Hello,

We make science kits for schools and hobby shops, and we'd like a new one for children of about ten: a spring-powered jumping robot with a cardboard body. Once switched on, it should keep hopping across a table by itself. We plan on 50,000 kits a year.

It runs on one 9 V block battery, type 6LR61 (48.5 x 26.5 x 17.5 mm), which a child must be able to change without tools. At its strongest setting it should clear the table by at least 15 mm, and it should manage one hop a second even on a half-used battery. Children will want to experiment, so give them at least two strengths of jump. They should also be able to set the lean by hand over at least 30 degrees, some of it backward. At any lean it must stand still on a table tilted by 10 degrees.

It has to fit our display case: under 220 mm tall and under 160 mm wide, whatever the arms are doing. With its battery it should weigh less than 200 g, so that it does no harm when it hops off the table.

Children will grab it while it runs. If one holds it still, nothing may break or get hot. The leads must not go together the wrong way round.

We cut and print sheet goods and pack kits. We can take on at most four new injection moulds for this one, and we have no hands for assembly. The child builds everything, without wet glue or soldering. It's used indoors, on tables and smooth floors.

Could you let us have a design?

Kind regards

## Design

**What a 15 mm hop costs**

Lifting 200 g by 15 mm takes 0.2 x 9.81 x 15 = 29 mJ. The spring must store several times that, because friction, the moving weight's own lift and the blow that picks up the legs each take a share. I start from 170 g, of which the battery alone is 45 g.

**A heavy body on light legs**

The robot is two masses. A body slides on a leg frame, a spring throws it up, and at its top stop it takes the frame along. The energy left after that blow is the moving mass's share of the whole, so the battery, motor and cams all ride in the body. Body and cams weigh 129 g of 181 g, or 71%.

The alternative is to fix battery and motor to the legs and throw a light head. With the same spring and the masses swapped, that hops about 11 mm, which is too low.

Folded card could carry the load as well as the looks. But a 0.5 mm strip has (0.5/3)³ = 1/216 of the bending stiffness of a 3 mm strip of equal modulus, and pins would soon wear its holes. So the frame is 3 mm plywood, and card makes only head, chest and arms.

**Wind slowly, let go at once**

A crank never lets go. At 58 rpm and a 23 mm stroke it lifts the body at 70 mm/s at most, which is worth less than 0.3 mm of hop. A snail cam winds slowly and then drops off its step.

Two 6 mm plywood cams turn on the motor shaft and push up against the lower edge of the spine's cross arms, so the body goes down. Each cam is two half discs of 25 mm radius, so it gives two hops a turn. The tips reach 38.7 mm from the shaft. The edge they rub on lies 14 mm behind the shaft, so a tip lifts it to √(38.7² − 14²) = 36.1 mm above the shaft. At the top stop that height is 12.7 mm, which leaves a stroke of 23.4 mm.

**The spring**

It hangs behind the spine, from an M5 screw to a hook on the body: 0.7 mm wire, 9.2 mm outside, 29 coils. Its rate is 81,500 x 0.7⁴ / (8 x 8.5³ x 29) = 0.137 N/mm, with 1 N of initial tension. It pulls 3.7 N at the top stop and 6.9 N when wound, so a stroke stores 5.3 x 23.4 = 124 mJ. Wire stress is 8 x 6.9 x 8.5 / (π x 0.7³) = 435 MPa before the curvature factor. The end loops govern: they bend at twice that, 870 MPa, against some 2,000 MPa of strength, so their life has to be tested.

If slide friction takes a third and the body's lift 30 mJ, 53 mJ reach the stop. The hop is then 0.71 x 53 / 1.78 N = 21 mm. Three anchor holes 8.5 mm apart give about 21, 14 and 7 mm. In the lowest hole the spring still pulls 1.4 N at the top stop, against the body's weight of 1.3 N. A fourth would leave the body hanging short of its stop.

**Motor and gearing**

Without friction, winding needs (124 − 30) mJ / π = 0.03 N m on average. The cams rub on bare plywood, so I estimate 0.07 N m on average, 0.10 RMS and 0.14 at the peak.

A bought right-angle gearmotor with a double shaft, at 222:1, gives 0.67 N m per ampere. At 0.25 A, of which 0.07 A is no-load current, that is 0.12 N m. The same motor at 120:1 would give 0.065 N m, below the RMS need. Free speed is 58 rpm. At about 48 rpm under load it makes 1.6 hops a second.

A nylon peg on each shaft end keys the cam and carries the arm. The arm is only pinched between two foam discs, so it slips when a child catches it.

**A slide that must not cock**

The battery pulls the body's weight well forward of the spine. The shorter the guide, the harder that presses on its ends, so two skids run on below the sleeve and lengthen it from 38 to 57 mm. The play over the stem's faces is 0.5 mm at the sleeve's waist and grows with the mould's draft toward both ends, so the body can still tilt by (0.65 + 0.45) / 57 = 0.019, or 1.1 degrees. Ledges at the sleeve's top strike the cross arms just inboard of the cams. If the body is pushed down by hand, the brace stops it 11 mm beyond the cams' stroke.

**Setting the lean**

At full forward lean 171 g hangs some 30 mm ahead of the pivots, so the legs must hold 0.05 N m before any landing shock. Friction under two thumb bolts would need about 50 / (2 x 0.3 x 4.5) = 19 N of clamping each, several times that at a landing, and a child could set the two feet to different angles. A dowel 37.5 mm from the pivot needs only 1.3 N.

So one 4 mm beech dowel crosses both legs and locks into notches in both feet, at −9, 0, 9, 18 and 27 degrees. Rubber bands hold it in. The child pulls it down by up to 4 mm, tips the frame and lets go.

**Three moulds, and sheet wherever it will do**

Side plates, feet, spine, brace and cams are eight plywood pieces of five shapes. Moulding them would take five more tools. Laser cutting takes none, and tabs with rubber rings hold the frame without glue.

The moulds go where sheet can't do the job:
- the ABS chassis, with sleeve, motor room, battery pocket and hook in one piece
- the nylon peg, the same on both sides
- one nylon M5 thumb bolt for pivots and head

Card and foam are die-cut. A tapped PVC tube spaces the plates at the head. The dowel is sawn from rod, and the spring is coiled. Posts, nuts, anchor screw, rings, bands, ties and eyes are bought.

**Battery, leads and a held robot**

The battery sits in a bought switched box, on edge between the cams. Its lid can't open there, because a cam runs 2.7 mm from it. So the whole box comes out. A finger presses a release tab under the floor, a 2.4 mm barb drops, and the box slides out to the front with chest and leads.

Both leads travel with the body, so the stroke doesn't flex them. Two single connectors, with the red plug on the motor's lead and the black plug on the box's, would keep crossed leads from joining. But the box's own two leads would then fit each other, and only the fuse would limit the short circuit. So there is one keyed two-pole connector, with both of the box's leads side by side in its socket half, where they can't meet. A tongue on the plug reaches 1 mm past the pins, and keeps it from going in the wrong way round.

A resettable fuse in the box holds 0.25 A and trips by 0.5 A. A stall draws about 0.72 A from a fresh battery and 0.56 A from a half-used one.

**Order of building**

1. Push the gearmotor into the chassis and tie it. Add pegs, cams and their rings.
2. Slide the spine down through the sleeve. Close the side plates, with their pivot posts already in, over the cross arms and the tube, then add brace and rings.
3. Fit anchor screw and spring, then feet, dowel and bands, then the head.
4. Snap in the battery box, join the leads, and stick on the chest. The arms go on last.

**Check against the brief**

- Hopping across a table by itself: to be tested. Leaning forward, the spine throws the body forward as well as up.
- Hop of 15 mm: 21 mm estimated upright in the top hole, and 21 x cos² 27° = 17 mm at full forward lean. To be tested, since it rests on friction.
- One hop a second on a half-used battery: 1.2 estimated. To be tested.
- Two strengths: met, with three. Changing holes means undoing two nuts.
- Lean of 30 degrees: met, 36 degrees in five notches.
- Standing on a 10 degree slope: about 15 degrees estimated at every lean. To be tested.
- Height under 220 mm: met, 186 mm upright and 191 mm leaning back. A raised claw reaches 186 mm.
- Width under 160 mm: met, 144 mm over the claws.
- Mass under 200 g: met at 181 g, though 11 g over my first figure.
- Battery change without tools: met.
- Leads that can't be crossed: met, with one keyed connector. The box's own two leads can't be joined either.
- Held still without harm: missed for strength, to be tested for heat. A fresh battery stalls at 0.65 x 0.67 = 0.44 N m. That puts 48 N on the last pinion's 4 mm wide teeth, some 120 MPa by Lewis against acetal's 65 or so, so the gearmotor needs a slip clutch or a stronger last stage. A weak battery may stall just under the fuse's trip current, and up to 0.5² x 9 = 2.3 W then heats the motor. So the motor is bought with a flat thermal cut-out on its can, in series with its red lead. It is 1 mm thick and lies in the 1.1 mm between can and strap, so the chassis needs no more room. The switching temperature has to be found by test.
- Four moulds: met, with three.
- 50,000 kits a year: not shown. The time to cut 8 x 50,000 = 400,000 plywood pieces has to be worked out.
- No wet glue or soldering: met, if the leads are ordered with their connector halves crimped on, which the parts list must still say.
- Built by a child: to be tested, since gearbox, pegs and cams are pressed home by hand.

Some weak spots stay open. Leaning back in the top hole, the robot rocks on its heels and may fall on a slippery floor, so that notch wants a lower hole until the feet get longer heels. The bare cams will wear, and their friction takes much of the motor's torque, so waxed edges should be tried. They pass the pivot posts with only 0.75 mm to spare, and a sideways tilt of the body in its play can take nearly all of that, so the side plates must stand further apart. The slide switch is the only way to stop it.

The cut-out's switching temperature isn't known yet, and the last gear stage is too weak for a stall. Both hold up the release.

design.py (build123d, millimetres) builds the pieces and their assembly, and ends with product, the parts list, where each made piece names the folder of its shop programs. Its other words: bodies: what moves as one, the first standing still; joins: how the copies of a body hold; joints: a tree, each at 0 in the pose drawn; after: joints that move first; holds_by: the pair that keeps a setting, or hand, or load; flexible: thin and springy; stops: copies that meet at the end of a range; couples: gears, screws, belts and cables; followers: pushed along until they touch; springs: their two ends; cables: drawn only; order: each copy with the way it comes from, and how far; show: about six seconds of the product at work; in_place: wound, tied or threaded where it sits; yearly: how many are made in a year; spec: the ratings, loads, sizes and flows of such a product; turn: leaves its place by turning; drives: what moves each axis; unit: two parts of one bought reducer or screw. Part 1 of 2:

FILE: design.py
"""A plywood leg frame, and a sprung body that two snail cams wind down and let go."""
from math import acos, atan2, cos, degrees, hypot, pi, radians, sin, sqrt, tan

from build123d import *


# x runs across the robot and the face looks to -y. Heights of the frame count from the foot
# pivot, those of the body from the cam shaft.

# Stock
PLY, CAM_PLY, CARD, FOAM = 3, 6, 0.5, 6
PLAY = 0.2  # tabs in their slots, feet on the side plates
PAD, PAD_T, PAD_R = 12.7, 1.5, 0.5  # adhesive foam squares
DRAFT, DEEP_DRAFT, RIB_DRAFT = 0.6, 1.05, 0.5
M5, M5_PITCH, M5_CORE, M5_HOLE = 5, 0.8, 4.2, 5.2

# Side plates
GAP = 41.5
INNER = GAP / 2
OUTER = INNER + PLY
LEG_FRONT, LEG_BACK, SHIN_BACK, LEG_BOTTOM = -9, 17.5, 10.5, -50.5
LEG_TOP, CROWN_BACK = 110.5, 14.5
BROW_FRONT, BROW_BOTTOM = -38.5, 93
NAPE_BACK, NAPE_BOTTOM, NAPE_TOP = 27.5, 69, 100
SHAFT_Y = 6
SLOT_W, SLOT_BOTTOM, SLOT_TOP, SLOT_R = 14, 11, 68.5, 5
EAR_Y, EAR_Z = -22.5, 104.5
HIP_H = 24
PIVOT_HOLE = 6.3
LATCH_SLOT_TOP, LATCH_SLOT_BOTTOM = -35, -45.5

# Tabs and their rubber rings
TAB_L, TAB_R, NECK, CORD = 9, 2.5, 14.5, 1.5
NOTCH = CORD + 0.3

# Spine
SPINE_Y, STEM, SPINE_TOP, SPINE_BOTTOM = 20, 18, 115, -22
CROSS_Z, CROSS_H, CROSS_TAB = 86, 20, 16.5
CROSS_BOTTOM = CROSS_Z - CROSS_H / 2  # the cams bear on this edge
ANCHOR_Z, ANCHOR_PITCH, ANCHORS = 108.5, 8.5, 3
STEM_RING_Z = -17

# Brace
BRACE_Y = SPINE_Y + PLY + PAD_T
BRACE_W, BRACE_H, BRACE_Z, BRACE_TAB = 57.5, 23, -8, 17.5
TONGUE_BOTTOM, TONGUE_GAP = -23, 3
STEM_PAD_Z = -7

# Feet
PIVOT_Z = 61  # above the floor
FOOT_X = OUTER + PLAY
FOOT = [(-8.5, 8.5, 3), (-14.5, -44.5, 2), (-63, -52, 4), (-61.5, -62.2, 5), (2.5, -52, 20),
        (36, -63, 4), (36, -50.5, 2), (32.5, -50.5, 0), (7, 8.5, 3)]  # y, z, corner radius
DOWEL_D, DOWEL_L, DOWEL_R = 4, 82, 37.5
NOTCH_W, LEANS = DOWEL_D + 0.3, (-9, 0, 9, 18, 27)
TOOTH_R, ARC_R = 38.8, 43.5
LATCH_TRAVEL = ARC_R - DOWEL_R - DOWEL_D / 2
LATCH_PULL = LATCH_TRAVEL - 0.3  # clear of the teeth

# Bolts, posts, foam gears and rubber bands
KNOB_D, KNOB_H, BOLT_L, SOCKET_AF, SOCKET_DEPTH = 11, 9, 10, 5, 6.5
BOLT_RUN_OUT, THREAD_DEPTH = 1, 0.43  # plain shank under the head, and the ISO 68 groove
GROOVE_AT, GROOVE_W, GROOVE_D = 2.6, 2.2, 8.6
ANCHOR_KNOB_D, ANCHOR_KNOB_H, ANCHOR_L = 10.5, 5, 12
POST_D, POST_L, POST_FLANGE_D, POST_FLANGE_T = 6, 6, 9, 0.8
POST_RIM = 0.25  # the flange is domed, and gives a passing cam no edge to catch on
NUT_AF, NUT_H, THIN_NUT_H = 8, 4.7, 2.5  # ISO 4032 and ISO 4035, on the anchor bolt
TUBE_D, TUBE_THREAD, TUBE_MOUTH = 9.5, 12, 5.6
GEAR_D, GEAR_ROOT_D, GEAR_TEETH, GEAR_TOOTH, GEAR_HOLE = 18.5, 14.5, 8, 3.4, 3
GEAR_SQUEEZE = FOAM / 4  # under the pivot bolt's head, where the foam is its lock washer
BAND_W, BAND_T, BAND_FOOT_X = 1.6, 1, 31.5
PIVOT_GEAR_X = FOOT_X + PLY
PIVOT_BOLT_X = PIVOT_GEAR_X + FOAM - GEAR_SQUEEZE
DOWEL_GEAR_X = BAND_FOOT_X + BAND_W / 2

# Cams: two half discs, each set off from the shaft
LOBE_R, LOBE_OFFSET, STEP_OFFSET, TIP_R = 25, 13.9, 1.5, 3
CAM_X, CAM_TURN = 13.2, 57
WOUND, RELEASED = 95, 125  # further turn of the cams, just before and after the step
KEY_D, KEY_AF, PRESS = 8, 6, 0.1
LOBE_Y = LOBE_OFFSET * sin(radians(CAM_TURN)) - STEP_OFFSET * cos(radians(CAM_TURN))
LOBE_Z = -LOBE_OFFSET * cos(radians(CAM_TURN)) - STEP_OFFSET * sin(radians(CAM_TURN))
STEM_FRONT = SPINE_Y - SHAFT_Y
SHAFT_Z = CROSS_BOTTOM - LOBE_Z - sqrt(LOBE_R**2 - (STEM_FRONT - LOBE_Y) ** 2)

# Pegs: they key the cams to the shaft and carry the arms
PEG_X, PEG_FLANGE_D, PEG_SHOULDER_X, PEG_END_X, PIN_D = 11.8, 11, 26, 40, 4
PEG_CORE_D, PEG_CORE_X, SOCKET_MOUTH = 3, 24, 0.04
RING_SEAT = 0.5  # depth of the groove for the ring that keeps the cam on its key

# Gearmotor: the usual yellow TT unit, its shaft 5.4 across and 3.7 over the flats
AXLE_D, AXLE_AF, AXLE_L, AXLE_ROUND_L = 5.4, 3.7, 37, 22
CASE_W, CASE_D, CASE_TOP, CASE_BOTTOM, CASE_R, CASE_WALL = 18.8, 22.4, 11.2, -25.8, 4, 1.3
LUG_W, LUG_D, LUG_H, LUG_HOLE = 2.8, 5, 5, 2
CASE_SEAM = -LUG_W / 2
MOUNT_Z, MOUNT_PITCH, MOUNT_HOLE = -20.5, 17.5, 3
CRADLE_W, CRADLE_BOTTOM = 17.2, -37
CAN_D, CAN_AF, CAN_TOP, CAN_BOTTOM, CAP_BOTTOM, BOSS_BOTTOM = 20, 15, -27, -46, -51, -53
CATCH_Z, CATCH, STRAP_W, STRAP_T = -31, 4, 10, 0.8
TERMINAL_X, TERMINAL_Y, TERMINAL_Z = -9, 6.3, -48.5
CUTOUT_T, CUTOUT_H, CUTOUT_L, CUTOUT_TAB = 1, 4, 13, 2.5  # a flat thermal cut-out, between can and strap
IDLER_Z, IDLER_PIN_D = -11.25, 2
MODULES = (0.3, 0.3, 0.4, 0.5)  # of the four stages, from the motor on
PINION_T, CROWN_T, SECOND_T, THIRD_T, OUTPUT_T = 10, (50, 12), (63, 18), (38, 9), 36  # 222 to 1
CROWN_R = MODULES[0] * CROWN_T[0] / 2
GEAR_END, CROWN_DISC, CROWN_TIPS = 8, (-3.1, -1.9), -1.3  # places along the gears' axes
SECOND_DISC, THIRD_DISC, OUTPUT_DISC = (-0.9, 0.9), (2, 3.8), 4
CASE_SCREW_Y, CASE_SCREW_Z, CASE_SCREW_L, CASE_SCREW_SEAT = 5.6, -22.6, 13, 1.5

# Battery box, on edge between the cams, and its 6LR61 battery
BOX_W, BOX_D, BOX_H, BOX_WALL, LID_T = 21, 33, 68, 1.3, 5
BOX_R, BOX_END_R = 1.5, 1
LID_SEAM = LID_T - BOX_W / 2
BOX_BACK, BOX_TOP = -14.4, 10.8
BOX_Y, BOX_FRONT = BOX_BACK - BOX_D / 2, BOX_BACK - BOX_D
CHEST_PAD_Z, CHEST_PAD_LAYERS = (-4, -32), 2  # two stacks of pads hold the chest clear of the barb
CHEST_Y = BOX_FRONT - CHEST_PAD_LAYERS * PAD_T
CELL_W, CELL_D, CELL_H, SNAP_H, SNAP_PITCH = 17.5, 26.5, 48.5, 3, 12.7
CELL_Z = BOX_H - BOX_WALL - CELL_H
SHELF_Z, CELL_RIB_Z = 13, (28, 56)
SWITCH_Y, SWITCH_Z, SWITCH_TRAVEL, SLIDER = -5, 6.5, 3, 3.5
GUARD_Z, VENT_D, VENT_Y, VENT_Z = 2, 1.5, 8, 10
FUSE_D, FUSE_T, FUSE_PITCH, FUSE_WIRE, FUSE_LEG = 7.4, 3.1, 5.1, 0.6, 5.3  # a radial resettable fuse
CONTACT_PIN = BOX_WALL + 1
LEAD_D, LEAD_X, LEAD_Y = 1.3, 1.5, 12
PLUG, PLUG_L, PLUG_PIN, PLUG_PIN_L = 2.54, 14, 0.64, 6
PLUG_KEY, PLUG_KEY_T, PLUG_KEY_L = 1.2, 0.6, PLUG_PIN_L + 1  # the plug's tongue reaches past its pins

# Chassis
WALL, ROOF_TOP, HOUSING_W, HOUSING_R, MOTOR_PLAY = 1.6, 12.7, 22.2, 0.8, 0.1
HOUSING_FRONT = -CASE_D / 2 - MOTOR_PLAY - WALL
INSIDE_R, ROOT_R = 0.3, 0.8
SLIDE_PLAY, EDGE_PLAY = 0.25, 0.2  # at each face and each edge of the stem
SLEEVE_BACK, SLEEVE_BOTTOM = 19, -25  # the sleeve round the stem
SKID_BOTTOM, SKID_GAP = -44, 14.8  # two skids run on below the sleeve, and keep the battery's weight from cocking it
WAIST_Z = (ROOF_TOP + SLEEVE_BOTTOM) / 2
ANVIL_D, ANVIL_T = 6, 2.4  # ledges that widen the sleeve's top where it strikes the cross arms
AXLE_SLOT, WINDOW_FRONT, WINDOW_BACK, WINDOW_TOP = 6, -6.5, 8, -16
TAG_WINDOW = -9  # at the floor, the window widens for the leads to the motor's tags
RIB_W, RIB_BITE, RIB_X, RIB_Y, RIB_BOTTOM, RIB_LEAD_IN = 1.6, 0.04, 6, 9.7, -25, 2  # eight crush ribs seat the gearbox
POCKET_TOP, POCKET_W, BOX_PLAY = -31, 25, 0.4
FLOOR_TOP = BOX_TOP - BOX_H
FLOOR_BOTTOM = FLOOR_TOP - WALL
SHORT_WALL_FRONT, SHORT_WALL_BEVEL, WALL_BLEND = -25, (8, 2), 2.5
LEAD_SLOT = 6  # open to the front, so that the box's leads slide in and out with it
EAVE_W, EAVE_T, EAVE_FRONT, EAVE_BACK = 13, 3, -32.5, -10  # the roof reaches over the battery box and holds it down
EAVE_LIP, EAVE_GAP, EAVE_LEAD_IN, EAVE_NOSE = 1.2, 0.3, 2.5, 0.5
PAD_SQUEEZE = 0.3  # of the pad under the eave, which takes the box's play and its blow at each hop
EAVE_UNDER, EAVE_STOP = BOX_TOP + PAD_T - PAD_SQUEEZE, BOX_BACK + BOX_PLAY / 2
EAVE_PAD_Y = EAVE_STOP - ROOT_R - PAD / 2
BARB_H, BARB_RAMP, BARB_LAND, BARB_PLAY = 2.4, 2.2, 0.5, 0.15  # the snap arm's barb, with a 45 degree ramp
FLOOR_FRONT = BOX_FRONT - BARB_PLAY - BARB_LAND - BARB_RAMP
FINGER_ROOM, TRIGGER_L = 13, 11  # the release tab hangs under the snap arm, behind the chest
HOOK_W, HOOK_H, HOOK_Y, HOOK_Z, HOOK_BACK, HOOK_LIP = 2.4, 4.5, 25.5, -8, 28, 2
TIE_W, TIE_T, TIE_HEAD, TIE_HEAD_H, TIE_BEND_R = 2.5, 1, 4.6, 3.6, 1.2
TIE_Y, TIE_Z = MOUNT_PITCH / 2, MOUNT_Z + 0.15  # against the top of the gearbox's rear hole
TIE_LEAN = (ROOF_TOP - TIE_Z + TIE_W / 2) * tan(radians(DEEP_DRAFT))  # the walls, where the tie lies
TIE_X, TIE_BACK = HOUSING_W / 2 + TIE_LEAN - TIE_T, SLEEVE_BACK + TIE_LEAN  # the strap's inside
TIE_HEAD_X = 6  # behind the sleeve, where no cam passes
RISE = CROSS_BOTTOM - ROOF_TOP - SHAFT_Z
SINK = SHAFT_Z + SLEEVE_BOTTOM - (BRACE_Z + BRACE_H / 2)

# Spring, behind the spine: from the top hole it pulls 3.7 N at rest and 6.9 N wound
SPRING_D, SPRING_WIRE, SPRING_COILS, SPRING_FREE = 9.2, 0.7, 29, 37.5
SPRING_TENSION = 1
# A nut clamps the anchor bolt to the spine, and a thin nut locks the upper loop against that nut
LOOP_Y = SPINE_Y + PLY + NUT_H + SPRING_WIRE / 2
SPRING_TOP, SPRING_BOTTOM = ANCHOR_Z + M5 / 2 + SPRING_WIRE, SHAFT_Z + HOOK_Z - SPRING_WIRE
SPRING_L = hypot(SHAFT_Y + HOOK_Y - LOOP_Y, SPRING_TOP - SPRING_BOTTOM)
SPRING_LEAN = degrees(atan2(SHAFT_Y + HOOK_Y - LOOP_Y, SPRING_TOP - SPRING_BOTTOM))

# Card body
HEAD_H, HEAD_BACK, HEAD_BEND_R = 32, 4.5, 1
HEAD_FRONT = BROW_FRONT - HEAD_BEND_R - CARD
EYE_D, EYE_X, EYE_Z, EYE_H, EYE_RIM = 13, 10.7, 110, 2.4, 0.6
PUPIL_D, PUPIL_DROP, PUPIL_T = 7.4, 1.1, 0.5
JAW_W, JAW_H, JAW_TOP, THROAT_W, THROAT_H, CHEST_W, CHEST_H = 45.5, 16, 27.5, 22, 5.5, 36, 84.5
CARD_R = 0.8
ARM_W, ARM_TAB, ARM_ELBOW, ARM_HOLE = 15.5, 10, 49, PIN_D - PRESS
CLAW_W, CLAW_FROM, CLAW_TO, CLAW_GAP_FROM = 29, 31.5, 52, 39.5
ARM_FOLD_AT, ARM_FOLD, ARM_FOLD_R = 8.5, 60, 2
ARM_FOLD_L = radians(ARM_FOLD) * (ARM_FOLD_R + CARD / 2)
LEFT_ARM_TURN, RIGHT_ARM_TURN = -33, 182
ARM_PINCH = 0.3  # each foam gear is squeezed this much against the card
ARM_X = PEG_SHOULDER_X + FOAM - ARM_PINCH

ON_FLOOR = (Align.CENTER, Align.CENTER, Align.MIN)


def rounded(corners):
    """A face from corners (u, v, radius)."""
    with BuildSketch() as face:
        Polygon(*[corner[:2] for corner in corners], align=None)
        for u, v, radius in corners:
            if radius:
                fillet(face.vertices().sort_by_distance((u, v, 0))[0], radius)
    return face.sketch


def both_sides(half):
    """Corners of the right half, and their mirror images."""
    return half + [(-u, v, radius) for u, v, radius in reversed(half)]


def ring_notch(side):
    """The round-bottomed notch that a rubber ring lies in, on the +v or -v edge of a neck."""
    with BuildSketch() as notch:
        with Locations((0, side * (NECK / 2 + NOTCH))):
            SlotOverall(2 * NOTCH, NOTCH, rotation=90)
    return notch.sketch


def tab(width):
    """A tab along +u that passes one plate and takes a ring behind it."""
    with BuildSketch() as face:
        add(rounded([(0, -width / 2, 0), (TAB_L, -width / 2, TAB_R), (TAB_L, width / 2, TAB_R), (0, width / 2, 0)]))
        with Locations((PLY + NOTCH / 2, 0)):
            add([ring_notch(1), ring_notch(-1)], mode=Mode.SUBTRACT)
    return face.sketch


def two_flats(diameter, across_flats):
    with BuildSketch() as face:
        Circle(diameter / 2)
        Rectangle(2 * diameter, across_flats, mode=Mode.INTERSECT)
    return face.sketch


# ---- Plywood ----

def make_side_plate():
    hip_bottom, hip_top = BRACE_Z - HIP_H / 2, BRACE_Z + HIP_H / 2
    with BuildPart() as plate:
        with BuildSketch():
            add(rounded([
                (LEG_FRONT, LEG_BOTTOM, 6), (SHIN_BACK, LEG_BOTTOM, 6), (SHIN_BACK, hip_bottom, 3),
                (BRACE_Y, hip_bottom, 0), (BRACE_Y, hip_top, 0), (LEG_BACK, hip_top, 3),
                (LEG_BACK, NAPE_BOTTOM, 3), (NAPE_BACK, NAPE_BOTTOM, 4), (NAPE_BACK, NAPE_TOP, 3),
                (CROWN_BACK, NAPE_TOP, 3), (CROWN_BACK, LEG_TOP, 4), (BROW_FRONT, LEG_TOP, 0.5),
                (BROW_FRONT, BROW_BOTTOM, 0.5), (LEG_FRONT, BROW_BOTTOM, 4)]))
            with Locations((BRACE_Y, BRACE_Z)):
                add(tab(BRACE_TAB))
            with Locations((SHAFT_Y, (SLOT_TOP + SLOT_BOTTOM) / 2)):
                RectangleRounded(SLOT_W, SLOT_TOP - SLOT_BOTTOM, SLOT_R, mode=Mode.SUBTRACT)
            with Locations((SPINE_Y + PLY / 2, CROSS_Z)):
                Rectangle(PLY + PLAY, CROSS_TAB + PLAY, mode=Mode.SUBTRACT)
            with Locations((0, (LATCH_SLOT_TOP + LATCH_SLOT_BOTTOM) / 2)):
                Rectangle(NOTCH_W, LATCH_SLOT_TOP - LATCH_SLOT_BOTTOM, mode=Mode.SUBTRACT)
            with Locations((EAR_Y, EAR_Z)):
                Circle(M5_HOLE / 2, mode=Mode.SUBTRACT)
            Circle(PIVOT_HOLE / 2, mode=Mode.SUBTRACT)
        extrude(amount=PLY)
    return plate.part


def make_spine():
    cross_top = CROSS_BOTTOM + CROSS_H
    with BuildPart() as spine:
        with BuildSketch():
            add(rounded(both_sides([
                (STEM / 2, SPINE_BOTTOM, 3), (STEM / 2, CROSS_BOTTOM, 0), (INNER, CROSS_BOTTOM, 0),
                (INNER, cross_top, 0), (STEM / 2, cross_top, 0), (STEM / 2, SPINE_TOP, 1)])))
            with Locations((0, CROSS_Z)):
                with PolarLocations(INNER, 2):
                    add(tab(CROSS_TAB))
            with Locations((0, STEM_RING_Z)):
                add([ring_notch(1), ring_notch(-1)], rotation=90, mode=Mode.SUBTRACT)
            # The anchor bolt goes in any of the three holes, which set the spring's preload
            with Locations([(0, ANCHOR_Z - k * ANCHOR_PITCH) for k in range(ANCHORS)]):
                Circle(M5_HOLE / 2, mode=Mode.SUBTRACT)
        extrude(amount=PLY)
    return spine.part


def make_brace():
    top, bottom, gap_top = BRACE_Z + BRACE_H / 2, BRACE_Z - BRACE_H / 2, STEM_RING_Z + NOTCH / 2
    gap_x = STEM / 2 + TONGUE_GAP
    with BuildPart() as brace:
        with BuildSketch():
            add(rounded(both_sides([
                (STEM / 2, TONGUE_BOTTOM, 3), (STEM / 2, gap_top, 0), (gap_x, gap_top, 1), (gap_x, bottom, 1.5),
                (BRACE_W / 2, bottom, 2.5), (BRACE_W / 2, top, 2.5)])))
            with Locations((0, STEM_RING_Z)):
                add([ring_notch(1), ring_notch(-1)], rotation=90, mode=Mode.SUBTRACT)
            with Locations((0, BRACE_Z)):
                with GridLocations(GAP + PLY, 0, 2, 1):
                    Rectangle(PLY + PLAY, BRACE_TAB + PLAY, mode=Mode.SUBTRACT)
        extrude(amount=PLY)
    return brace.part


def make_foot():
    seat = DOWEL_R - DOWEL_D / 2
    with BuildSketch() as arc:
        Circle(ARC_R)
        Circle(TOOTH_R, mode=Mode.SUBTRACT)
        ends = [(2 * ARC_R * sin(radians(a)), -2 * ARC_R * cos(radians(a))) for a in (LEANS[0], LEANS[-1])]
        Polygon((0, 0), *ends, align=None, mode=Mode.INTERSECT)
        with PolarLocations(seat, len(LEANS), LEANS[0] - 90, LEANS[-1] - LEANS[0], endpoint=True):
            add(rounded([(0, -NOTCH_W / 2, DOWEL_D / 2), (ARC_R - seat + 1, -NOTCH_W / 2, 0),
                         (ARC_R - seat + 1, NOTCH_W / 2, 0), (0, NOTCH_W / 2, DOWEL_D / 2)]))
        Circle(ARC_R, mode=Mode.INTERSECT)
        fillet([v for v in arc.vertices() if abs(Vector(v).length - TOOTH_R) < 0.01], 0.7)
    with BuildPart() as foot:
        with BuildSketch():
            add(rounded(FOOT))
            Rectangle(4 * PIVOT_Z, 2 * PIVOT_Z, mode=Mode.INTERSECT)  # toe and heel land on small flats
            add(arc.sketch, mode=Mode.SUBTRACT)
            Circle(PIVOT_HOLE / 2, mode=Mode.SUBTRACT)
        extrude(amount=PLY)
    return foot.part


def make_cam():
    with BuildSketch() as lobe:
        with Locations((STEP_OFFSET, LOBE_OFFSET)):
            Circle(LOBE_R)
            Rectangle(2 * LOBE_R, 3 * LOBE_R, align=(Align.MIN, Align.CENTER), mode=Mode.SUBTRACT)
        fillet(lobe.vertices().sort_by(Axis.Y)[-1], TIP_R)
    with BuildPart() as cam:
        with BuildSketch():
            add(lobe.sketch)
            add(lobe.sketch, rotation=180)
            add(two_flats(KEY_D, KEY_AF), mode=Mode.SUBTRACT)
        extrude(amount=CAM_PLY)
    return cam.part


def make_dowel():
    with BuildPart() as dowel:
        Cylinder(DOWEL_D / 2, DOWEL_L)
    return dowel.part


# ---- Moulded and extruded pieces ----

def lean(height, draft=DRAFT):
    """How far a drafted wall leans over this height."""
    return height * tan(radians(draft))


def drafted(width, front, back, z_from, z_to, draft=DRAFT, corner=0):
    """A block of this plan at z_from, that grows by the draft on its way to z_to."""
    with BuildPart() as block:
        for z, more in ((z_from, 0), (z_to, lean(abs(z_to - z_from), draft))):
            with BuildSketch(Plane.XY.offset(z)):
                with Locations((0, (front + back) / 2)):
                    Rectangle(width + 2 * more, back - front + 2 * more)
        loft(ruled=True)
        if corner:
            fillet(block.edges().filter_by(Plane.XY, reverse=True), corner)
    return block.part


def chassis_housing():
    return drafted(HOUSING_W, HOUSING_FRONT, SLEEVE_BACK, ROOF_TOP, FLOOR_BOTTOM, DEEP_DRAFT, HOUSING_R)


def stem_way(z_to):
    """Half of the way for the spine's stem, from its waist to z_to."""
    return drafted(STEM + 2 * EDGE_PLAY, STEM_FRONT - SLIDE_PLAY, STEM_FRONT + PLY + SLIDE_PLAY,
                   WAIST_Z, z_to, DRAFT, INSIDE_R)


def motor_rib(case):
    """A crush rib on the +x wall of the motor's room, for a case of this width: the gearbox wedges on it as it goes home."""
    with BuildPart() as rib:
        for z, lead_in in ((CASE_TOP, 0), (RIB_BOTTOM + RIB_LEAD_IN, 0), (RIB_BOTTOM, WALL / 4)):
            less = lean(CASE_TOP - z, RIB_DRAFT)
            with BuildSketch(Plane.XY.offset(z)):
                with Locations((case / 2 - RIB_BITE + less + lead_in, 0)):
                    Rectangle(WALL, RIB_W - 2 * less, align=(Align.MIN, Align.CENTER))
        loft(ruled=True)
    return rib.part


def chassis_room():
    """All that is hollowed out of the housing from below."""
    half = CASE_D / 2 + MOTOR_PLAY
    funnel = WINDOW_TOP + WINDOW_BACK - AXLE_SLOT / 2
    slot = AXLE_SLOT / 2 + lean(AXLE_SLOT / 2 - funnel, DEEP_DRAFT)
    leg = WINDOW_FRONT - lean(WINDOW_TOP - CRADLE_BOTTOM, DEEP_DRAFT)
    skid = lambda z: STEM_FRONT - SLIDE_PLAY - lean(WAIST_Z - z)
    with BuildPart() as room:
        add(drafted(CASE_W + 2 * MOTOR_PLAY, -half, half, CASE_TOP, FLOOR_BOTTOM, DRAFT, INSIDE_R))
        for case, spread, turns in ((CASE_W, RIB_Y, (0, 180)), (CASE_D, RIB_X, (90, 270))):
            with Locations([Rot(0, 0, turn) * Pos(0, side * spread) for turn in turns for side in (1, -1)]):
                add(motor_rib(case), mode=Mode.SUBTRACT)
        with BuildSketch(Plane.YZ):
            add(rounded([
                (TAG_WINDOW, FLOOR_BOTTOM, 0), (2 * SLEEVE_BACK, FLOOR_BOTTOM, 0),
                (2 * SLEEVE_BACK, SLEEVE_BOTTOM, 0), (skid(SLEEVE_BOTTOM), SLEEVE_BOTTOM, 0),
                (skid(SKID_BOTTOM), SKID_BOTTOM, 0.5), (WINDOW_BACK + lean(WINDOW_TOP - SKID_BOTTOM, DEEP_DRAFT), SKID_BOTTOM, 0),
                (WINDOW_BACK, WINDOW_TOP, 2), (slot, funnel, 2), (AXLE_SLOT / 2, AXLE_SLOT / 2, 2.5),
                (-AXLE_SLOT / 2, AXLE_SLOT / 2, 2.5), (-slot, funnel, 2), (WINDOW_FRONT, WINDOW_TOP, 2), (leg, CRADLE_BOTTOM, 0)]))
        extrude(amount=HOUSING_W, both=True)
        add(stem_way(SLEEVE_BOTTOM))
        add(drafted(SKID_GAP, 0, SLEEVE_BACK, SLEEVE_BOTTOM, FLOOR_BOTTOM))
    return room.part


def eave_underside():
    """Corners from the nose back and down: a lead-in, a lip that shields the pad, the pad's seat, and the panel behind the box."""
    lip_back, lip_z = EAVE_PAD_Y - PAD / 2 - EAVE_GAP, BOX_TOP + EAVE_GAP
    return [(EAVE_FRONT - 2, lip_z + EAVE_LEAD_IN, 0), (EAVE_FRONT, lip_z + EAVE_LEAD_IN, 0), (lip_back - EAVE_LIP, lip_z, ROOT_R), (lip_back, lip_z, 0),
            (lip_back + EAVE_GAP, EAVE_UNDER, 0), (EAVE_STOP, EAVE_UNDER, ROOT_R),
            (EAVE_STOP + lean(EAVE_UNDER - FLOOR_BOTTOM), FLOOR_BOTTOM, 0)]


def eave_column(corners):
    """What lies within these corners, over the eave's width."""
    with BuildPart() as column:
        add(drafted(EAVE_W, EAVE_FRONT, 0, EAVE_UNDER + EAVE_T, FLOOR_BOTTOM, DEEP_DRAFT, INSIDE_R))
        with BuildSketch(Plane.YZ):
            add(rounded(corners))
        extrude(amount=EAVE_W, both=True, mode=Mode.INTERSECT)
    return column.part


def chassis_eave():
    """The eave over the battery box, rooted in the panel that ties the floor's halves together behind the leads."""
    underside = eave_underside()
    nose_y, nose_z, _ = underside[0]
    return eave_column([*underside, (EAVE_BACK, FLOOR_BOTTOM, 0), (EAVE_BACK, ROOF_TOP, 0), (EAVE_STOP, EAVE_UNDER + EAVE_T, 3), (nose_y, nose_z + EAVE_NOSE, 0)])


def under_eave():
    """The opening under the eave, down through the floor."""
    underside = eave_underside()
    return eave_column([*underside, (underside[0][0], FLOOR_BOTTOM, 0)])


def tie_loop():
    """What the motor's tie goes round: the gearbox behind its rear hole, and the sleeve."""
    return rounded(both_sides([(TIE_X, TIE_Y + TIE_T / 2, TIE_BEND_R), (TIE_X, TIE_BACK, TIE_BEND_R)]))


def tie_grooves():
    """The tie lies flush in these grooves, clear of the cams, and carries the gearmotor on their sills."""
    front, window = TIE_Y - TIE_W, CASE_D / 2 + MOTOR_PLAY
    with BuildPart() as grooves:
        with BuildSketch(Plane.XY.offset(TIE_Z - TIE_W / 2)):
            with Locations((0, front)):
                Rectangle(2 * HOUSING_W, TIE_BACK - front, align=(Align.CENTER, Align.MIN))
            add(tie_loop(), mode=Mode.SUBTRACT)
            with Locations((0, front)):
                Rectangle(2 * HOUSING_W, window - front, align=(Align.CENTER, Align.MIN))
            Rectangle(CASE_W, 2 * CASE_D, mode=Mode.SUBTRACT)
        extrude(amount=TIE_W + 2 * PLAY)
    return grooves.part


def chassis_pocket():
    """The battery box's pocket, open to the front: a floor, a long wall, and a short one that leaves the switch free.
    The leads' slot frees the floor's left half as a snap arm, whose barb stands before the box's foot."""
    run, drop = SHORT_WALL_BEVEL
    barb_back, barb_top = BOX_FRONT - BARB_PLAY, FLOOR_TOP + BARB_H
    with BuildPart() as pocket:
        add(drafted(POCKET_W, FLOOR_FRONT, 0, FLOOR_BOTTOM, POCKET_TOP + WALL_BLEND, -DRAFT))
        add(drafted(BOX_W + BOX_PLAY, 2 * FLOOR_FRONT, 0, FLOOR_TOP, 0), mode=Mode.SUBTRACT)
        with BuildSketch(Plane.YZ):  # the walls' tops blend into the housing
            add(rounded([(2 * FLOOR_FRONT, POCKET_TOP, 0), (BOX_BACK - WALL_BLEND / 2, POCKET_TOP, WALL_BLEND),
                         (BOX_BACK + WALL_BLEND / 2, POCKET_TOP + WALL_BLEND, 0), (2 * FLOOR_FRONT, POCKET_TOP + WALL_BLEND, 0)]))
        extrude(amount=POCKET_W, both=True, mode=Mode.SUBTRACT)
        with BuildSketch(Plane.YZ):
            add(rounded([(2 * FLOOR_FRONT, FLOOR_TOP, 0), (SHORT_WALL_FRONT - lean(POCKET_TOP - FLOOR_TOP), FLOOR_TOP, WALL),
                         (SHORT_WALL_FRONT, POCKET_TOP - drop, 0), (SHORT_WALL_FRONT + run, POCKET_TOP, 0), (2 * FLOOR_FRONT, POCKET_TOP, 0)]))
        extrude(amount=POCKET_W, dir=(1, 0, 0), mode=Mode.SUBTRACT)
        with BuildSketch(Plane.YZ):
            Polygon((FLOOR_FRONT + lean(WALL), FLOOR_TOP), (barb_back, FLOOR_TOP), (barb_back - lean(BARB_H), barb_top),
                    (FLOOR_FRONT + BARB_RAMP, barb_top), (FLOOR_FRONT + lean(WALL + BARB_H - BARB_RAMP), barb_top - BARB_RAMP), align=None)
        extrude(amount=BOX_W / 2, dir=(1, 0, 0))
        add(drafted(LEAD_SLOT, 2 * FLOOR_FRONT, 0, FLOOR_BOTTOM, 0), mode=Mode.SUBTRACT)
    return pocket.part


def finger_room(x_to):
    """The room between the snap arm and its release tab, which widens toward the robot's left."""
    with BuildPart() as room:
        for x in (LEAD_SLOT / 2, x_to):
            more = lean(x - LEAD_SLOT / 2)
            front, back, bottom = FLOOR_FRONT + WALL + 0.2 - more, FLOOR_FRONT + TRIGGER_L, FLOOR_BOTTOM - FINGER_ROOM - more
            with BuildSketch(Plane.YZ.offset(x)):
                add(rounded([(front, bottom, ROOT_R), (back, bottom, 0), (back, FLOOR_BOTTOM, 0), (front, FLOOR_BOTTOM, ROOT_R)]))
        loft(ruled=True)
    return room.part


def chassis_trigger():
    """The snap arm's release tab. A finger goes in from the robot's left, under the floor, and presses the tab
    down by the barb's height; the box then slides out to the front, with its leads and the chest."""
    with BuildPart() as trigger:
        with Locations(((POCKET_W + LEAD_SLOT) / 4, 0)):
            add(drafted((POCKET_W - LEAD_SLOT) / 2, FLOOR_FRONT, FLOOR_FRONT + TRIGGER_L, FLOOR_BOTTOM, FLOOR_BOTTOM - FINGER_ROOM - WALL, -DRAFT))
        add(finger_room(POCKET_W), mode=Mode.SUBTRACT)
    return trigger.part


def chassis_hook():
    """The spring's hook, with a notch that keeps the loop in and the coils off the sleeve."""
    lip = HOOK_Z - HOOK_LIP
    with BuildPart() as hook:
        with BuildSketch(Plane.YZ):
            add(rounded([
                (SLEEVE_BACK, lip, 0), (HOOK_Y - HOOK_LIP, lip, ROOT_R), (HOOK_Y - SPRING_WIRE, HOOK_Z, 0.4),
                (HOOK_Y + SPRING_WIRE, HOOK_Z, 0.4), (HOOK_BACK - WALL, lip, 0), (HOOK_BACK, lip, 0),
                (HOOK_BACK - 0.3, HOOK_Z + HOOK_H - 1, 1.5), (SLEEVE_BACK, HOOK_Z + HOOK_H + 1, 0)]))
        extrude(amount=HOOK_W, both=True)
        add(drafted(HOOK_W, 0, 2 * HOOK_BACK, lip, 0, -DRAFT), mode=Mode.INTERSECT)
    return hook.part


def hook_relief():
    """A shallow groove down the sleeve's back, in which the steel under the hook draws out."""
    lip = HOOK_Z - HOOK_LIP
    return drafted(HOOK_W, SLEEVE_BACK + lean(ROOF_TOP - lip, DEEP_DRAFT), HOOK_Y - HOOK_LIP, lip, FLOOR_BOTTOM)


def chassis_anvils():
    with BuildPart() as anvils:
        with Locations((0, STEM_FRONT + PLY / 2, ROOF_TOP - ANVIL_T)):
            Box(POCKET_W, ANVIL_D, ANVIL_T, align=ON_FLOOR)
    return anvils.part


def make_chassis():
    with BuildPart() as chassis:
        add(chassis_housing())
        add(chassis_pocket())
        add(chassis_trigger())
        add(chassis_anvils())
        add(under_eave(), mode=Mode.SUBTRACT)
        add(chassis_eave())
        add(chassis_room(), mode=Mode.SUBTRACT)
        add(stem_way(ROOF_TOP), mode=Mode.SUBTRACT)
        add(tie_grooves(), mode=Mode.SUBTRACT)
        with Locations((0, 0, ROOF_TOP)):
            Box(LUG_W + 0.4, LUG_D + 0.4, 2 * WALL, mode=Mode.SUBTRACT)
        add(hook_relief(), mode=Mode.SUBTRACT)
        add(chassis_hook())
    return chassis.part


def drafted_key(diameter, across_flats, z_from, z_to):
    """A round key with two flats, which narrows by the draft toward z_to."""
    with BuildPart() as key:
        with Locations((0, 0, z_from)):
            Cone(diameter / 2, diameter / 2 - lean(z_to - z_from), z_to - z_from, align=ON_FLOOR)
        add(drafted(2 * diameter, -across_flats / 2, across_flats / 2, z_from, z_to, -DRAFT), mode=Mode.INTERSECT)
    return key.part


def peg_socket():
    """The socket that wedges on the motor shaft's flats, and the cored hole behind it."""
    with BuildPart() as socket:
        add(drafted_key(AXLE_D + SOCKET_MOUTH, AXLE_AF + SOCKET_MOUTH, 0, AXLE_L / 2 - PEG_X))
        Cone(PEG_CORE_D / 2, PEG_CORE_D / 2 - lean(PEG_CORE_X - PEG_X), PEG_CORE_X - PEG_X, align=ON_FLOOR)
    return socket.part


def ring_seat():
    return two_flats(KEY_D - 2 * RING_SEAT, KEY_AF - 2 * RING_SEAT)


def peg_blank():
    """Flange, the cam's key, the ring's groove, a nose that leads the cam on, and the arm's pin.
    The cam lies between flange and side plate, so the peg cannot leave the shaft."""
    groove = CAM_X + CAM_PLY
    with BuildSketch() as pin:
        Circle(PIN_D / 2)
    steps = [(two_flats(KEY_D + PRESS, KEY_AF + PRESS), CAM_X, groove, 0.2), (ring_seat(), groove, groove + NOTCH, 0),
             (two_flats(KEY_D - PRESS, KEY_AF - PRESS), groove + NOTCH, PEG_SHOULDER_X, 0.4), (pin.sketch, PEG_SHOULDER_X, PEG_END_X, 0.5)]
    with BuildPart() as peg:
        Cylinder(PEG_FLANGE_D / 2, CAM_X - PEG_X, align=ON_FLOOR)
        for section, start, end, lead_in in steps:
            with BuildSketch(Plane.XY.offset(start - PEG_X)):
                add(section)
            extrude(amount=end - start)
            if lead_in:
                chamfer(peg.edges().group_by(Axis.Z)[-1], lead_in)
    return peg.part


def make_peg():
    with BuildPart() as peg:
        add(peg_blank())
        add(peg_socket(), mode=Mode.SUBTRACT)
    return peg.part


def hex_socket(top, depth):
    with BuildPart() as socket:
        with BuildSketch(Plane.XY.offset(top)):
            RegularPolygon(SOCKET_AF / 2 + 0.1, 6, major_radius=False)
        extrude(amount=-depth, taper=DRAFT)
    return socket.part


def thread_turn():
    """One turn of the M5 groove."""
    root, rim, root_w = M5 / 2 - THREAD_DEPTH, M5 / 2 + 0.05, M5_PITCH / 4
    rim_w = root_w + 2 * (rim - root) * tan(radians(30))
    with BuildPart() as turn:
        with BuildLine() as path:
            Helix(M5_PITCH, M5_PITCH, root)
        with BuildSketch(Plane.XZ):
            Polygon((root, -root_w / 2), (rim, -rim_w / 2), (rim, rim_w / 2), (root, root_w / 2), align=None)
        sweep(path=path.line, is_frenet=True)
    return turn.part


def thumb_bolt_blank():
    """Head and shank. The mould forms the thread, so it is drawn."""
    turn = thread_turn()
    r, groove = KNOB_D / 2, GROOVE_D / 2
    low, high = GROOVE_AT - GROOVE_W / 2, GROOVE_AT + GROOVE_W / 2
    with BuildPart() as bolt:
        with BuildSketch(Plane.XZ):
            add(rounded([
                (0, -BOLT_L, 0), (M5 / 2 - 0.5, -BOLT_L, 0), (M5 / 2, 0.5 - BOLT_L, 0), (M5 / 2, 0, 0), (r, 0, 0.4),
                (r, low, 0.4), (groove, low, 0.3), (groove, high, 0.3), (r, high, 0.4), (r, KNOB_H, 0.8), (0, KNOB_H, 0)]))
        revolve(axis=Axis.Z)
        for k in range(round((BOLT_L - BOLT_RUN_OUT) / M5_PITCH) + 1):
            with Locations(Pos(0, 0, -BOLT_RUN_OUT - (k + 1) * M5_PITCH) * Rot(0, 0, 45)):
                add(turn, mode=Mode.SUBTRACT)
    return bolt.part


def make_thumb_bolt():
    """One bolt for pivots and ears."""
    with BuildPart() as bolt:
        add(thumb_bolt_blank())
        add(hex_socket(KNOB_H, SOCKET_DEPTH), mode=Mode.SUBTRACT)
    return bolt.part


def make_tube():
    with BuildPart() as tube:
        Cylinder(TUBE_D / 2, GAP)
        Cylinder(M5_CORE / 2, GAP, mode=Mode.SUBTRACT)
        with Locations(Plane.XY.offset(GAP / 2), (-Plane.XY).offset(GAP / 2)):
            CounterSinkHole(M5 / 2, TUBE_MOUTH / 2, TUBE_THREAD, 90)  # M5 for the ear bolts
    return tube.part


# ---- Foam and card ----

def gear_outline():
    """Square teeth with rounded corners, round a root circle."""
    root = sqrt(GEAR_ROOT_D**2 - GEAR_TOOTH**2) / 2
    tooth = [(root, -GEAR_TOOTH / 2, 0.7), (GEAR_D / 2, -GEAR_TOOTH / 2, 1.1), (GEAR_D / 2, GEAR_TOOTH / 2, 1.1), (root, GEAR_TOOTH / 2, 0.7)]
    turns = [2 * pi * k / GEAR_TEETH for k in range(GEAR_TEETH)]
    return [(u * cos(a) - v * sin(a), u * sin(a) + v * cos(a), radius) for a in turns for u, v, radius in tooth]


def make_foam_gear():
    with BuildPart() as gear:
        with BuildSketch():
            add(rounded(gear_outline()))
            Circle(GEAR_HOLE / 2, mode=Mode.SUBTRACT)
        extrude(amount=FOAM)
    return gear.part


def make_pad():
    with BuildPart() as pad:
        with BuildSketch():
            RectangleRounded(PAD, PAD, PAD_R)
        extrude(amount=PAD_T)
    return pad.part


def make_head():
    with BuildPart() as head:
        with BuildSketch():
            for x, front, radius, mode in ((OUTER + CARD, HEAD_FRONT, HEAD_BEND_R + CARD, Mode.ADD),
                                           (OUTER, HEAD_FRONT + CARD, HEAD_BEND_R, Mode.SUBTRACT)):
                add(rounded(both_sides([(x, front, radius), (x, HEAD_BACK, 0)])), mode=mode)
        extrude(amount=HEAD_H)
        with Locations((0, EAR_Y, EAR_Z - BROW_BOTTOM)):
            Cylinder(M5_HOLE / 2, 2 * GAP, rotation=(0, 90, 0), mode=Mode.SUBTRACT)
    return head.part


def chest_outline():
    chin = JAW_TOP - JAW_H
    collar = chin - THROAT_H
    half = [(CHEST_W / 2, collar - CHEST_H), (CHEST_W / 2, collar), (THROAT_W / 2, collar),
            (THROAT_W / 2, chin), (JAW_W / 2, chin), (JAW_W / 2, JAW_TOP)]
    return both_sides([(u, v, CARD_R) for u, v in half])


def make_chest():
    with BuildPart() as chest:
        extrude(rounded(chest_outline()), CARD)
    return chest.part


def arm_outline(hand):
    """The flat arm: the peg's hole at the origin, the upper arm along +u, the claw toward hand * v."""
    w, middle = ARM_W / 2, ARM_ELBOW - ARM_W / 2
    corners = [(-ARM_TAB, -w), (ARM_ELBOW, -w), (ARM_ELBOW, CLAW_FROM), (middle + CLAW_W / 2, CLAW_FROM),
               (middle + CLAW_W / 2, CLAW_TO), (ARM_ELBOW, CLAW_TO), (ARM_ELBOW, CLAW_GAP_FROM),
               (middle - w, CLAW_GAP_FROM), (middle - w, CLAW_TO), (middle - CLAW_W / 2, CLAW_TO),
               (middle - CLAW_W / 2, CLAW_FROM), (middle - w, CLAW_FROM), (middle - w, w), (-ARM_TAB, w)]
    return [(u, hand * v, CARD_R) for u, v in corners[::hand]]


def make_right_arm():
    fold = Axis((ARM_FOLD_AT, 0, CARD + ARM_FOLD_R), (0, -1, 0))
    with BuildSketch() as blank:
        add(rounded(arm_outline(1)))
        Circle(ARM_HOLE / 2, mode=Mode.SUBTRACT)
    shoulder = split(blank.sketch, Plane.YZ.offset(ARM_FOLD_AT), Keep.BOTTOM)
    reach = split(blank.sketch, Plane.YZ.offset(ARM_FOLD_AT + ARM_FOLD_L), Keep.TOP)
    with BuildPart() as arm:
        extrude(shoulder, CARD)
        revolve(arm.faces().sort_by(Axis.X)[-1], fold, ARM_FOLD)
        extrude(reach.translate((-ARM_FOLD_L, 0, 0)).rotate(fold, ARM_FOLD), CARD)
    return arm.part


def make_left_arm():
    with BuildPart() as arm:
        add(make_right_arm())
        mirror(about=Plane.XZ, mode=Mode.REPLACE)
    return arm.part


def make_spring():
    with BuildPart() as spring:
        Cylinder(SPRING_D / 2, SPRING_L, align=ON_FLOOR)
        Cylinder(SPRING_D / 2 - SPRING_WIRE, SPRING_L, align=ON_FLOOR, mode=Mode.SUBTRACT)
    return spring.part


# ---- Bought fittings ----

def make_anchor_bolt():
    with BuildPart() as bolt:
        Cylinder(ANCHOR_KNOB_D / 2, ANCHOR_KNOB_H, align=ON_FLOOR)
        fillet(bolt.edges().group_by(Axis.Z)[-1], 1.2)
        with Locations((0, 0, -ANCHOR_L)):
            Cylinder(M5 / 2, ANCHOR_L, align=ON_FLOOR)
        chamfer(bolt.edges().group_by(Axis.Z)[0], 0.5)
        add(hex_socket(ANCHOR_KNOB_H, ANCHOR_KNOB_H - 1.5), mode=Mode.SUBTRACT)
    return bolt.part


def nut_of(height):
    with BuildPart() as nut:
        with BuildSketch():
            RegularPolygon(NUT_AF / 2, 6, major_radius=False)
            Circle(M5 / 2, mode=Mode.SUBTRACT)
        extrude(amount=height)
        with BuildSketch(Plane.XZ):
            Polygon((0, 0), (NUT_AF / 2, 0), (NUT_AF / 2 + 1, 0.6), (NUT_AF / 2 + 1, height - 0.6), (NUT_AF / 2, height), (0, height), align=None)
        revolve(axis=Axis.Z, mode=Mode.INTERSECT)
    return nut.part


def make_anchor_nut():
    return nut_of(NUT_H)


def make_lock_nut():
    return nut_of(THIN_NUT_H)


def make_post():
    flange, rise = POST_FLANGE_D / 2, POST_FLANGE_T - POST_RIM
    with BuildPart() as post:
        with BuildSketch(Plane.XZ):
            with BuildLine():
                Polyline((flange, -POST_RIM), (flange, 0), (POST_D / 2, 0), (POST_D / 2, POST_L - 0.2), (POST_D / 2 - 0.2, POST_L),
                         (M5 / 2, POST_L), (M5 / 2, 0), (0, 0), (0, -POST_FLANGE_T))
                RadiusArc((0, -POST_FLANGE_T), (flange, -POST_RIM), -(flange**2 + rise**2) / (2 * rise))
            make_face()
        revolve(axis=Axis.Z)
    return post.part


def ring_round(depth):
    """A rubber ring, stretched round a neck of this depth."""
    with BuildPart() as ring:
        with BuildSketch():
            RectangleRounded(NECK + 2 * CORD, depth + 2 * CORD, CORD + 0.3)
            RectangleRounded(NECK, depth, 0.3, mode=Mode.SUBTRACT)
        extrude(amount=CORD / 2, both=True)
        fillet(ring.edges().filter_by(Plane.XY), 0.45 * CORD)
    return ring.part


def make_tab_ring():
    return ring_round(PLY)


def make_stem_ring():
    return ring_round(2 * PLY + PAD_T)


def make_cam_ring():
    with BuildPart() as ring:
        with BuildSketch():
            add(ring_seat())
            offset(amount=CORD)
            add(ring_seat(), mode=Mode.SUBTRACT)
        extrude(amount=CORD / 2, both=True)
        fillet(ring.faces().filter_by(Plane.XY).wires().sort_by(SortBy.LENGTH)[2:].edges(), 0.45 * CORD)
    return ring.part


def make_rubber_band():
    """Stretched from the bolt's groove, at the origin, down and inward to the dowel."""
    inward = PIVOT_BOLT_X + GROOVE_AT - BAND_FOOT_X
    with BuildPart() as band:
        with BuildSketch():
            for more, mode in ((BAND_T, Mode.ADD), (0, Mode.SUBTRACT)):
                big, small = GROOVE_D / 2 + more, DOWEL_D / 2 + more
                rise = (big - small) / DOWEL_R
                run = sqrt(1 - rise**2)
                Circle(big, mode=mode)
                with Locations((0, -DOWEL_R)):
                    Circle(small, mode=mode)
                add(rounded(both_sides([(small * run, -DOWEL_R - small * rise, 0), (big * run, -big * rise, 0)])), mode=mode)
        extrude(amount=2 * inward, both=True)
        with BuildSketch(Plane.YZ):
            way = [(-2 * DOWEL_R, -inward), (GEAR_D / 2 - DOWEL_R, -inward), (-KNOB_D / 2, 0), (KNOB_D, 0)]
            Polygon(*[(v, w - BAND_W / 2) for v, w in way], *[(v, w + BAND_W / 2) for v, w in reversed(way)], align=None)
        extrude(amount=KNOB_D, both=True, mode=Mode.INTERSECT)
    return band.part


def tie_round(bundle):
    """A cable tie's strap, drawn tight round a bundle of this outline."""
    with BuildPart() as strap:
        with BuildSketch():
            add(bundle)
            offset(amount=TIE_T)
            add(bundle, mode=Mode.SUBTRACT)
        extrude(amount=TIE_W / 2, both=True)
    return strap.part


def tie_head():
    """The head stands on the bundle toward +y, with the stub of the cut tail."""
    with BuildPart() as head:
        Box(TIE_HEAD, TIE_HEAD_H, TIE_HEAD, align=(Align.CENTER, Align.MIN, Align.CENTER))
        Box(TIE_T, TIE_HEAD_H + 1, TIE_W, align=(Align.CENTER, Align.MIN, Align.CENTER))
    return head.part


def make_motor_tie():
    """Through the gearbox's rear hole and round the sleeve."""
    with BuildPart() as tie:
        add(tie_round(tie_loop()))
        with Locations((TIE_HEAD_X, TIE_BACK + lean(TIE_HEAD / 2, DEEP_DRAFT))):
            add(tie_head())
    return tie.part


def make_lead_tie():
    """Round the battery box's two leads; it keeps their slack together, below the cams, and comes out with the box."""
    with BuildSketch() as leads:
        SlotOverall(2 * LEAD_D, LEAD_D)
    with BuildPart() as tie:
        add(tie_round(leads.sketch))
        with Locations((0, LEAD_D / 2)):
            add(tie_head())
    return tie.part


def make_eye():
    with BuildPart() as eye:
        Cylinder(EYE_D / 2, EYE_RIM, align=ON_FLOOR)
        Cylinder(EYE_D / 2 - 0.4, EYE_H, align=ON_FLOOR)
        fillet(eye.edges().group_by(Axis.Z)[-1], 1.2)
        add(make_pupil(), mode=Mode.SUBTRACT)
    return eye.part


def make_pupil():
    with BuildPart() as pupil:
        with Locations((0, -PUPIL_DROP, EYE_H)):
            Cylinder(PUPIL_D / 2, PUPIL_T)
    return pupil.part


# ---- Gearmotor, bought as a unit ----

def across(x):
    return Plane.YZ.offset(x)


def spur(stage, teeth, turn):
    """The section of a spur gear of this stage, with one tooth at this angle."""
    module = MODULES[stage - 1]
    pitch_r = module * teeth / 2
    base_r = pitch_r * cos(radians(20))
    involute = lambda r: tan(acos(min(base_r / r, 1))) - acos(min(base_r / r, 1))
    half = lambda r: 0.38 * pi / teeth + involute(pitch_r) - involute(r)
    radii = [pitch_r + module * k for k in (-1.25, 0, 0.8)]
    flanks = [(r, -half(r)) for r in radii] + [(r, half(r)) for r in reversed(radii)]
    angles = [radians(turn) + 2 * pi * k / teeth for k in range(teeth)]
    return rounded([(r * cos(a + b), r * sin(a + b), 0) for a in angles for r, b in flanks])

def gearbox_case():
    inside = CASE_W / 2 - CASE_WALL
    with BuildPart() as case:
        with BuildSketch(Plane.YZ):
            add(rounded(both_sides([(CASE_D / 2, CASE_BOTTOM, 0), (CASE_D / 2, CASE_TOP, CASE_R)])))
        extrude(amount=CASE_W / 2, both=True)
        with BuildSketch(Plane.XY.offset(CASE_BOTTOM)):
            add(two_flats(CASE_D, CRADLE_W), rotation=90)
        extrude(amount=CRADLE_BOTTOM - CASE_BOTTOM)
        with BuildSketch(Plane.YZ):  # lug
            add(rounded(both_sides([(LUG_D / 2, CASE_TOP, 0), (LUG_D / 2, CASE_TOP + LUG_H, 0.8)])))
            with Locations((0, CASE_TOP + LUG_H / 2)):
                Circle(LUG_HOLE / 2, mode=Mode.SUBTRACT)
        extrude(amount=LUG_W / 2, both=True)
        with Locations((0, 0, CATCH_Z)):  # catches for the strap
            Box(CRADLE_W + CATCH, CATCH, CATCH)
        with BuildSketch(across(CASE_W / 2)):  # locating nub
            with Locations((0, IDLER_Z)):
                Circle(2)
        extrude(amount=WALL)
        with BuildSketch(Plane.YZ):  # room for the gears
            r = CASE_D / 2 - CASE_WALL
            add(rounded(both_sides([(3.2, CASE_BOTTOM + 0.5, 0), (3.2, -19.5, 0), (r, -15.5, 0), (r, CASE_TOP - CASE_WALL, CASE_R)])))
        extrude(amount=inside, both=True, mode=Mode.SUBTRACT)
        with BuildSketch(Plane.XY.offset(CAN_TOP)):  # the motor's seat
            add(two_flats(CAN_D, CAN_AF), rotation=90)
        extrude(amount=CRADLE_BOTTOM - CAN_TOP, mode=Mode.SUBTRACT)
        with Locations((0, 0, CAN_TOP)):
            Cylinder(3, 2, align=ON_FLOOR, mode=Mode.SUBTRACT)
        with BuildSketch(Plane.YZ):
            Circle(AXLE_D / 2 + 0.05)
            with Locations((-MOUNT_PITCH / 2, MOUNT_Z), (MOUNT_PITCH / 2, MOUNT_Z)):
                Circle(MOUNT_HOLE / 2)
        extrude(amount=CASE_W, both=True, mode=Mode.SUBTRACT)
        with Locations(Plane.YZ):
            with Locations((0, IDLER_Z)):
                Cylinder(IDLER_PIN_D / 2, CASE_W - 1, mode=Mode.SUBTRACT)
        with Locations(across(-CASE_W / 2)):
            with Locations((-CASE_SCREW_Y, CASE_SCREW_Z), (CASE_SCREW_Y, CASE_SCREW_Z)):
                Cylinder(1, CASE_SCREW_L + 3, align=ON_FLOOR, mode=Mode.SUBTRACT)
                Cylinder(1.8, CASE_SCREW_SEAT, align=ON_FLOOR, mode=Mode.SUBTRACT)
    return case.part


def make_gearbox_base():
    with BuildPart() as base:
        add(gearbox_case())
        split(bisect_by=across(CASE_SEAM), keep=Keep.TOP)
    return base.part


def make_gearbox_cover():
    with BuildPart() as cover:
        add(gearbox_case())
        split(bisect_by=across(CASE_SEAM), keep=Keep.BOTTOM)
    return cover.part


def make_gearbox_screw():
    with BuildPart() as screw:
        Cylinder(1.7, 1.3, align=ON_FLOOR)
        with Locations((0, 0, -CASE_SCREW_L)):
            Cylinder(1, CASE_SCREW_L, align=ON_FLOOR)
        with Locations((0, 0, 1.3)):
            with PolarLocations(0, 2, angular_range=180):
                Box(2.2, 0.5, 1.4, mode=Mode.SUBTRACT)
    return screw.part


def make_idler_pin():
    with BuildPart() as pin:
        Cylinder(IDLER_PIN_D / 2, CASE_W - 1)
    return pin.part


def gear_stack(layers, bore):
    """A compound gear along z, from layers (section, from, to)."""
    with BuildPart() as gear:
        for section, start, end in layers:
            with BuildSketch(Plane.XY.offset(start)):
                add(section)
            extrude(amount=end - start)
        Cylinder(bore / 2, 2 * CASE_W, mode=Mode.SUBTRACT)
    return gear.part


def gap_up(teeth):
    return 90 + 180 / teeth


def make_crown_gear():
    crown, pinion = CROWN_T
    with BuildSketch() as teeth:
        with PolarLocations(CROWN_R, crown, 180 / crown - 90):
            Rectangle(1, 0.25)
    layers = [(Circle(2), -GEAR_END, CROWN_DISC[0]), (Circle(CROWN_R + 0.6), *CROWN_DISC), (teeth.sketch, CROWN_DISC[1], CROWN_TIPS),
              (spur(2, pinion, gap_up(pinion)), CROWN_DISC[1], THIRD_DISC[0] - 0.1)]
    return gear_stack(layers, IDLER_PIN_D + 0.1)


def make_second_gear():
    wheel, pinion = SECOND_T
    layers = [(Circle(3.1), -GEAR_END, SECOND_DISC[0]), (spur(2, wheel, -90), *SECOND_DISC), (spur(3, pinion, -90), SECOND_DISC[1], OUTPUT_DISC - 0.1)]
    return gear_stack(layers, AXLE_D + 0.1)


def make_third_gear():
    wheel, pinion = THIRD_T
    layers = [(spur(3, wheel, gap_up(wheel)), *THIRD_DISC), (spur(4, pinion, gap_up(pinion)), THIRD_DISC[1], GEAR_END)]
    return gear_stack(layers, IDLER_PIN_D + 0.1)


def make_output_shaft():
    with BuildPart() as shaft:
        extrude(two_flats(AXLE_D, AXLE_AF), AXLE_L / 2, both=True)
        chamfer(shaft.edges().filter_by(Plane.XY), 0.3)
        Cylinder(AXLE_D / 2, AXLE_ROUND_L)
        with BuildSketch(Plane.XY.offset(OUTPUT_DISC)):
            add(spur(4, OUTPUT_T, -90 - CAM_TURN))
        extrude(amount=GEAR_END - OUTPUT_DISC)
    return shaft.part


def make_motor_can():
    with BuildPart() as can:
        for less, mode in ((0, Mode.ADD), (0.6, Mode.SUBTRACT)):
            with BuildSketch(Plane.XY.offset(CAN_BOTTOM)):
                add(two_flats(CAN_D - 2 * less, CAN_AF - 2 * less), rotation=90)
            extrude(amount=CAN_TOP - CAN_BOTTOM - less, mode=mode)
        with BuildSketch(Plane.XY.offset(CAN_BOTTOM + 2)):  # two ferrite magnets
            Circle(CAN_D / 2 - 0.3)
            Circle(6.8, mode=Mode.SUBTRACT)
            Rectangle(10, CAN_D, mode=Mode.INTERSECT)
        extrude(amount=13)
        with Locations((0, 0, CAN_TOP)):
            Cylinder(3, 1.6, align=ON_FLOOR)
            Cylinder(1.03, 5, mode=Mode.SUBTRACT)
    return can.part


def make_motor_cap():
    with BuildPart() as cap:
        with BuildSketch(Plane.XY.offset(CAP_BOTTOM)):
            add(two_flats(CAN_D, CAN_AF), rotation=90)
        extrude(amount=CAN_BOTTOM - CAP_BOTTOM)
        fillet(cap.edges().group_by(Axis.Z)[0], 1)
        with Locations((0, 0, BOSS_BOTTOM)):
            Cylinder(STRAP_W / 2, CAP_BOTTOM - BOSS_BOTTOM, align=ON_FLOOR)
        with Locations((0, 0, BOSS_BOTTOM + 0.5)):
            Cylinder(1.03, 10, align=ON_FLOOR, mode=Mode.SUBTRACT)
        with Locations([(TERMINAL_X, side * TERMINAL_Y, TERMINAL_Z) for side in (1, -1)]):  # solder tags
            Box(3, 1.6, 2, align=(Align.MIN, Align.CENTER, Align.CENTER))
    return cap.part


def make_rotor():
    crown_z = IDLER_Z - CROWN_R
    with BuildPart() as rotor:
        with Locations((0, 0, BOSS_BOTTOM + 0.6)):
            Cylinder(1, crown_z - BOSS_BOTTOM - 0.6, align=ON_FLOOR)
        with BuildSketch(Plane.XY.offset(CAN_BOTTOM + 4)):  # three wound poles
            Circle(6.4)
            with PolarLocations(5, 3):
                Rectangle(5, 1.4, mode=Mode.SUBTRACT)
        extrude(amount=11)
        with Locations((0, 0, CAN_BOTTOM + 0.1)):  # commutator
            Cylinder(2.2, 4, align=ON_FLOOR)
        with BuildSketch(Plane.XY.offset(crown_z + 1)):
            add(spur(1, PINION_T, 180))
        extrude(amount=-5)
    return rotor.part


def make_motor_strap():
    top = CATCH_Z + STRAP_W / 2
    with BuildPart() as strap:
        for more, mode in ((STRAP_T, Mode.ADD), (0, Mode.SUBTRACT)):
            with BuildSketch(Plane.XZ):
                add(rounded(both_sides([(CRADLE_W / 2 + more, BOSS_BOTTOM - more, 3 + more), (CRADLE_W / 2 + more, top, 0)])))
            extrude(amount=STRAP_W, both=True, mode=mode)
        with BuildSketch(Plane.YZ):
            add(rounded(both_sides([(STRAP_W / 2, 2 * BOSS_BOTTOM, 0), (STRAP_W / 2, top, 4)])))
            with Locations((0, CATCH_Z + CATCH / 2)):
                Rectangle(CATCH + 1, 2 * CATCH, align=(Align.CENTER, Align.MAX), mode=Mode.SUBTRACT)
        extrude(amount=CASE_W, both=True, mode=Mode.INTERSECT)
    return strap.part


def make_cutout():
    """It lies on the can's flat, and its solder tabs stand out on both sides of the strap."""
    with BuildPart() as cutout:
        Box(CUTOUT_T, STRAP_W - 2, CUTOUT_H)
        Box(0.2, CUTOUT_L, CUTOUT_TAB)
    return cutout.part


# ---- Battery box, bought as a unit, and its battery ----

def box_shell():
    with BuildPart() as shell:
        Box(BOX_W, BOX_D, BOX_H, align=ON_FLOOR)
        fillet(shell.edges().filter_by(Axis.Z), BOX_R)
        fillet(shell.edges().filter_by(Plane.XY), BOX_END_R)
        with Locations((0, 0, BOX_WALL)):
            Box(BOX_W - 2 * BOX_WALL, BOX_D - 2 * BOX_WALL, BOX_H - 2 * BOX_WALL, align=ON_FLOOR, mode=Mode.SUBTRACT)
    return shell.part


def lid_room():
    """The lid covers the battery, and leaves the switch's end of the box closed."""
    with BuildPart() as room:
        with Locations((LID_SEAM, 0, SHELF_Z)):
            Box(BOX_W, 2 * BOX_D, BOX_H, align=(Align.MAX, Align.CENTER, Align.MIN))
    return room.part
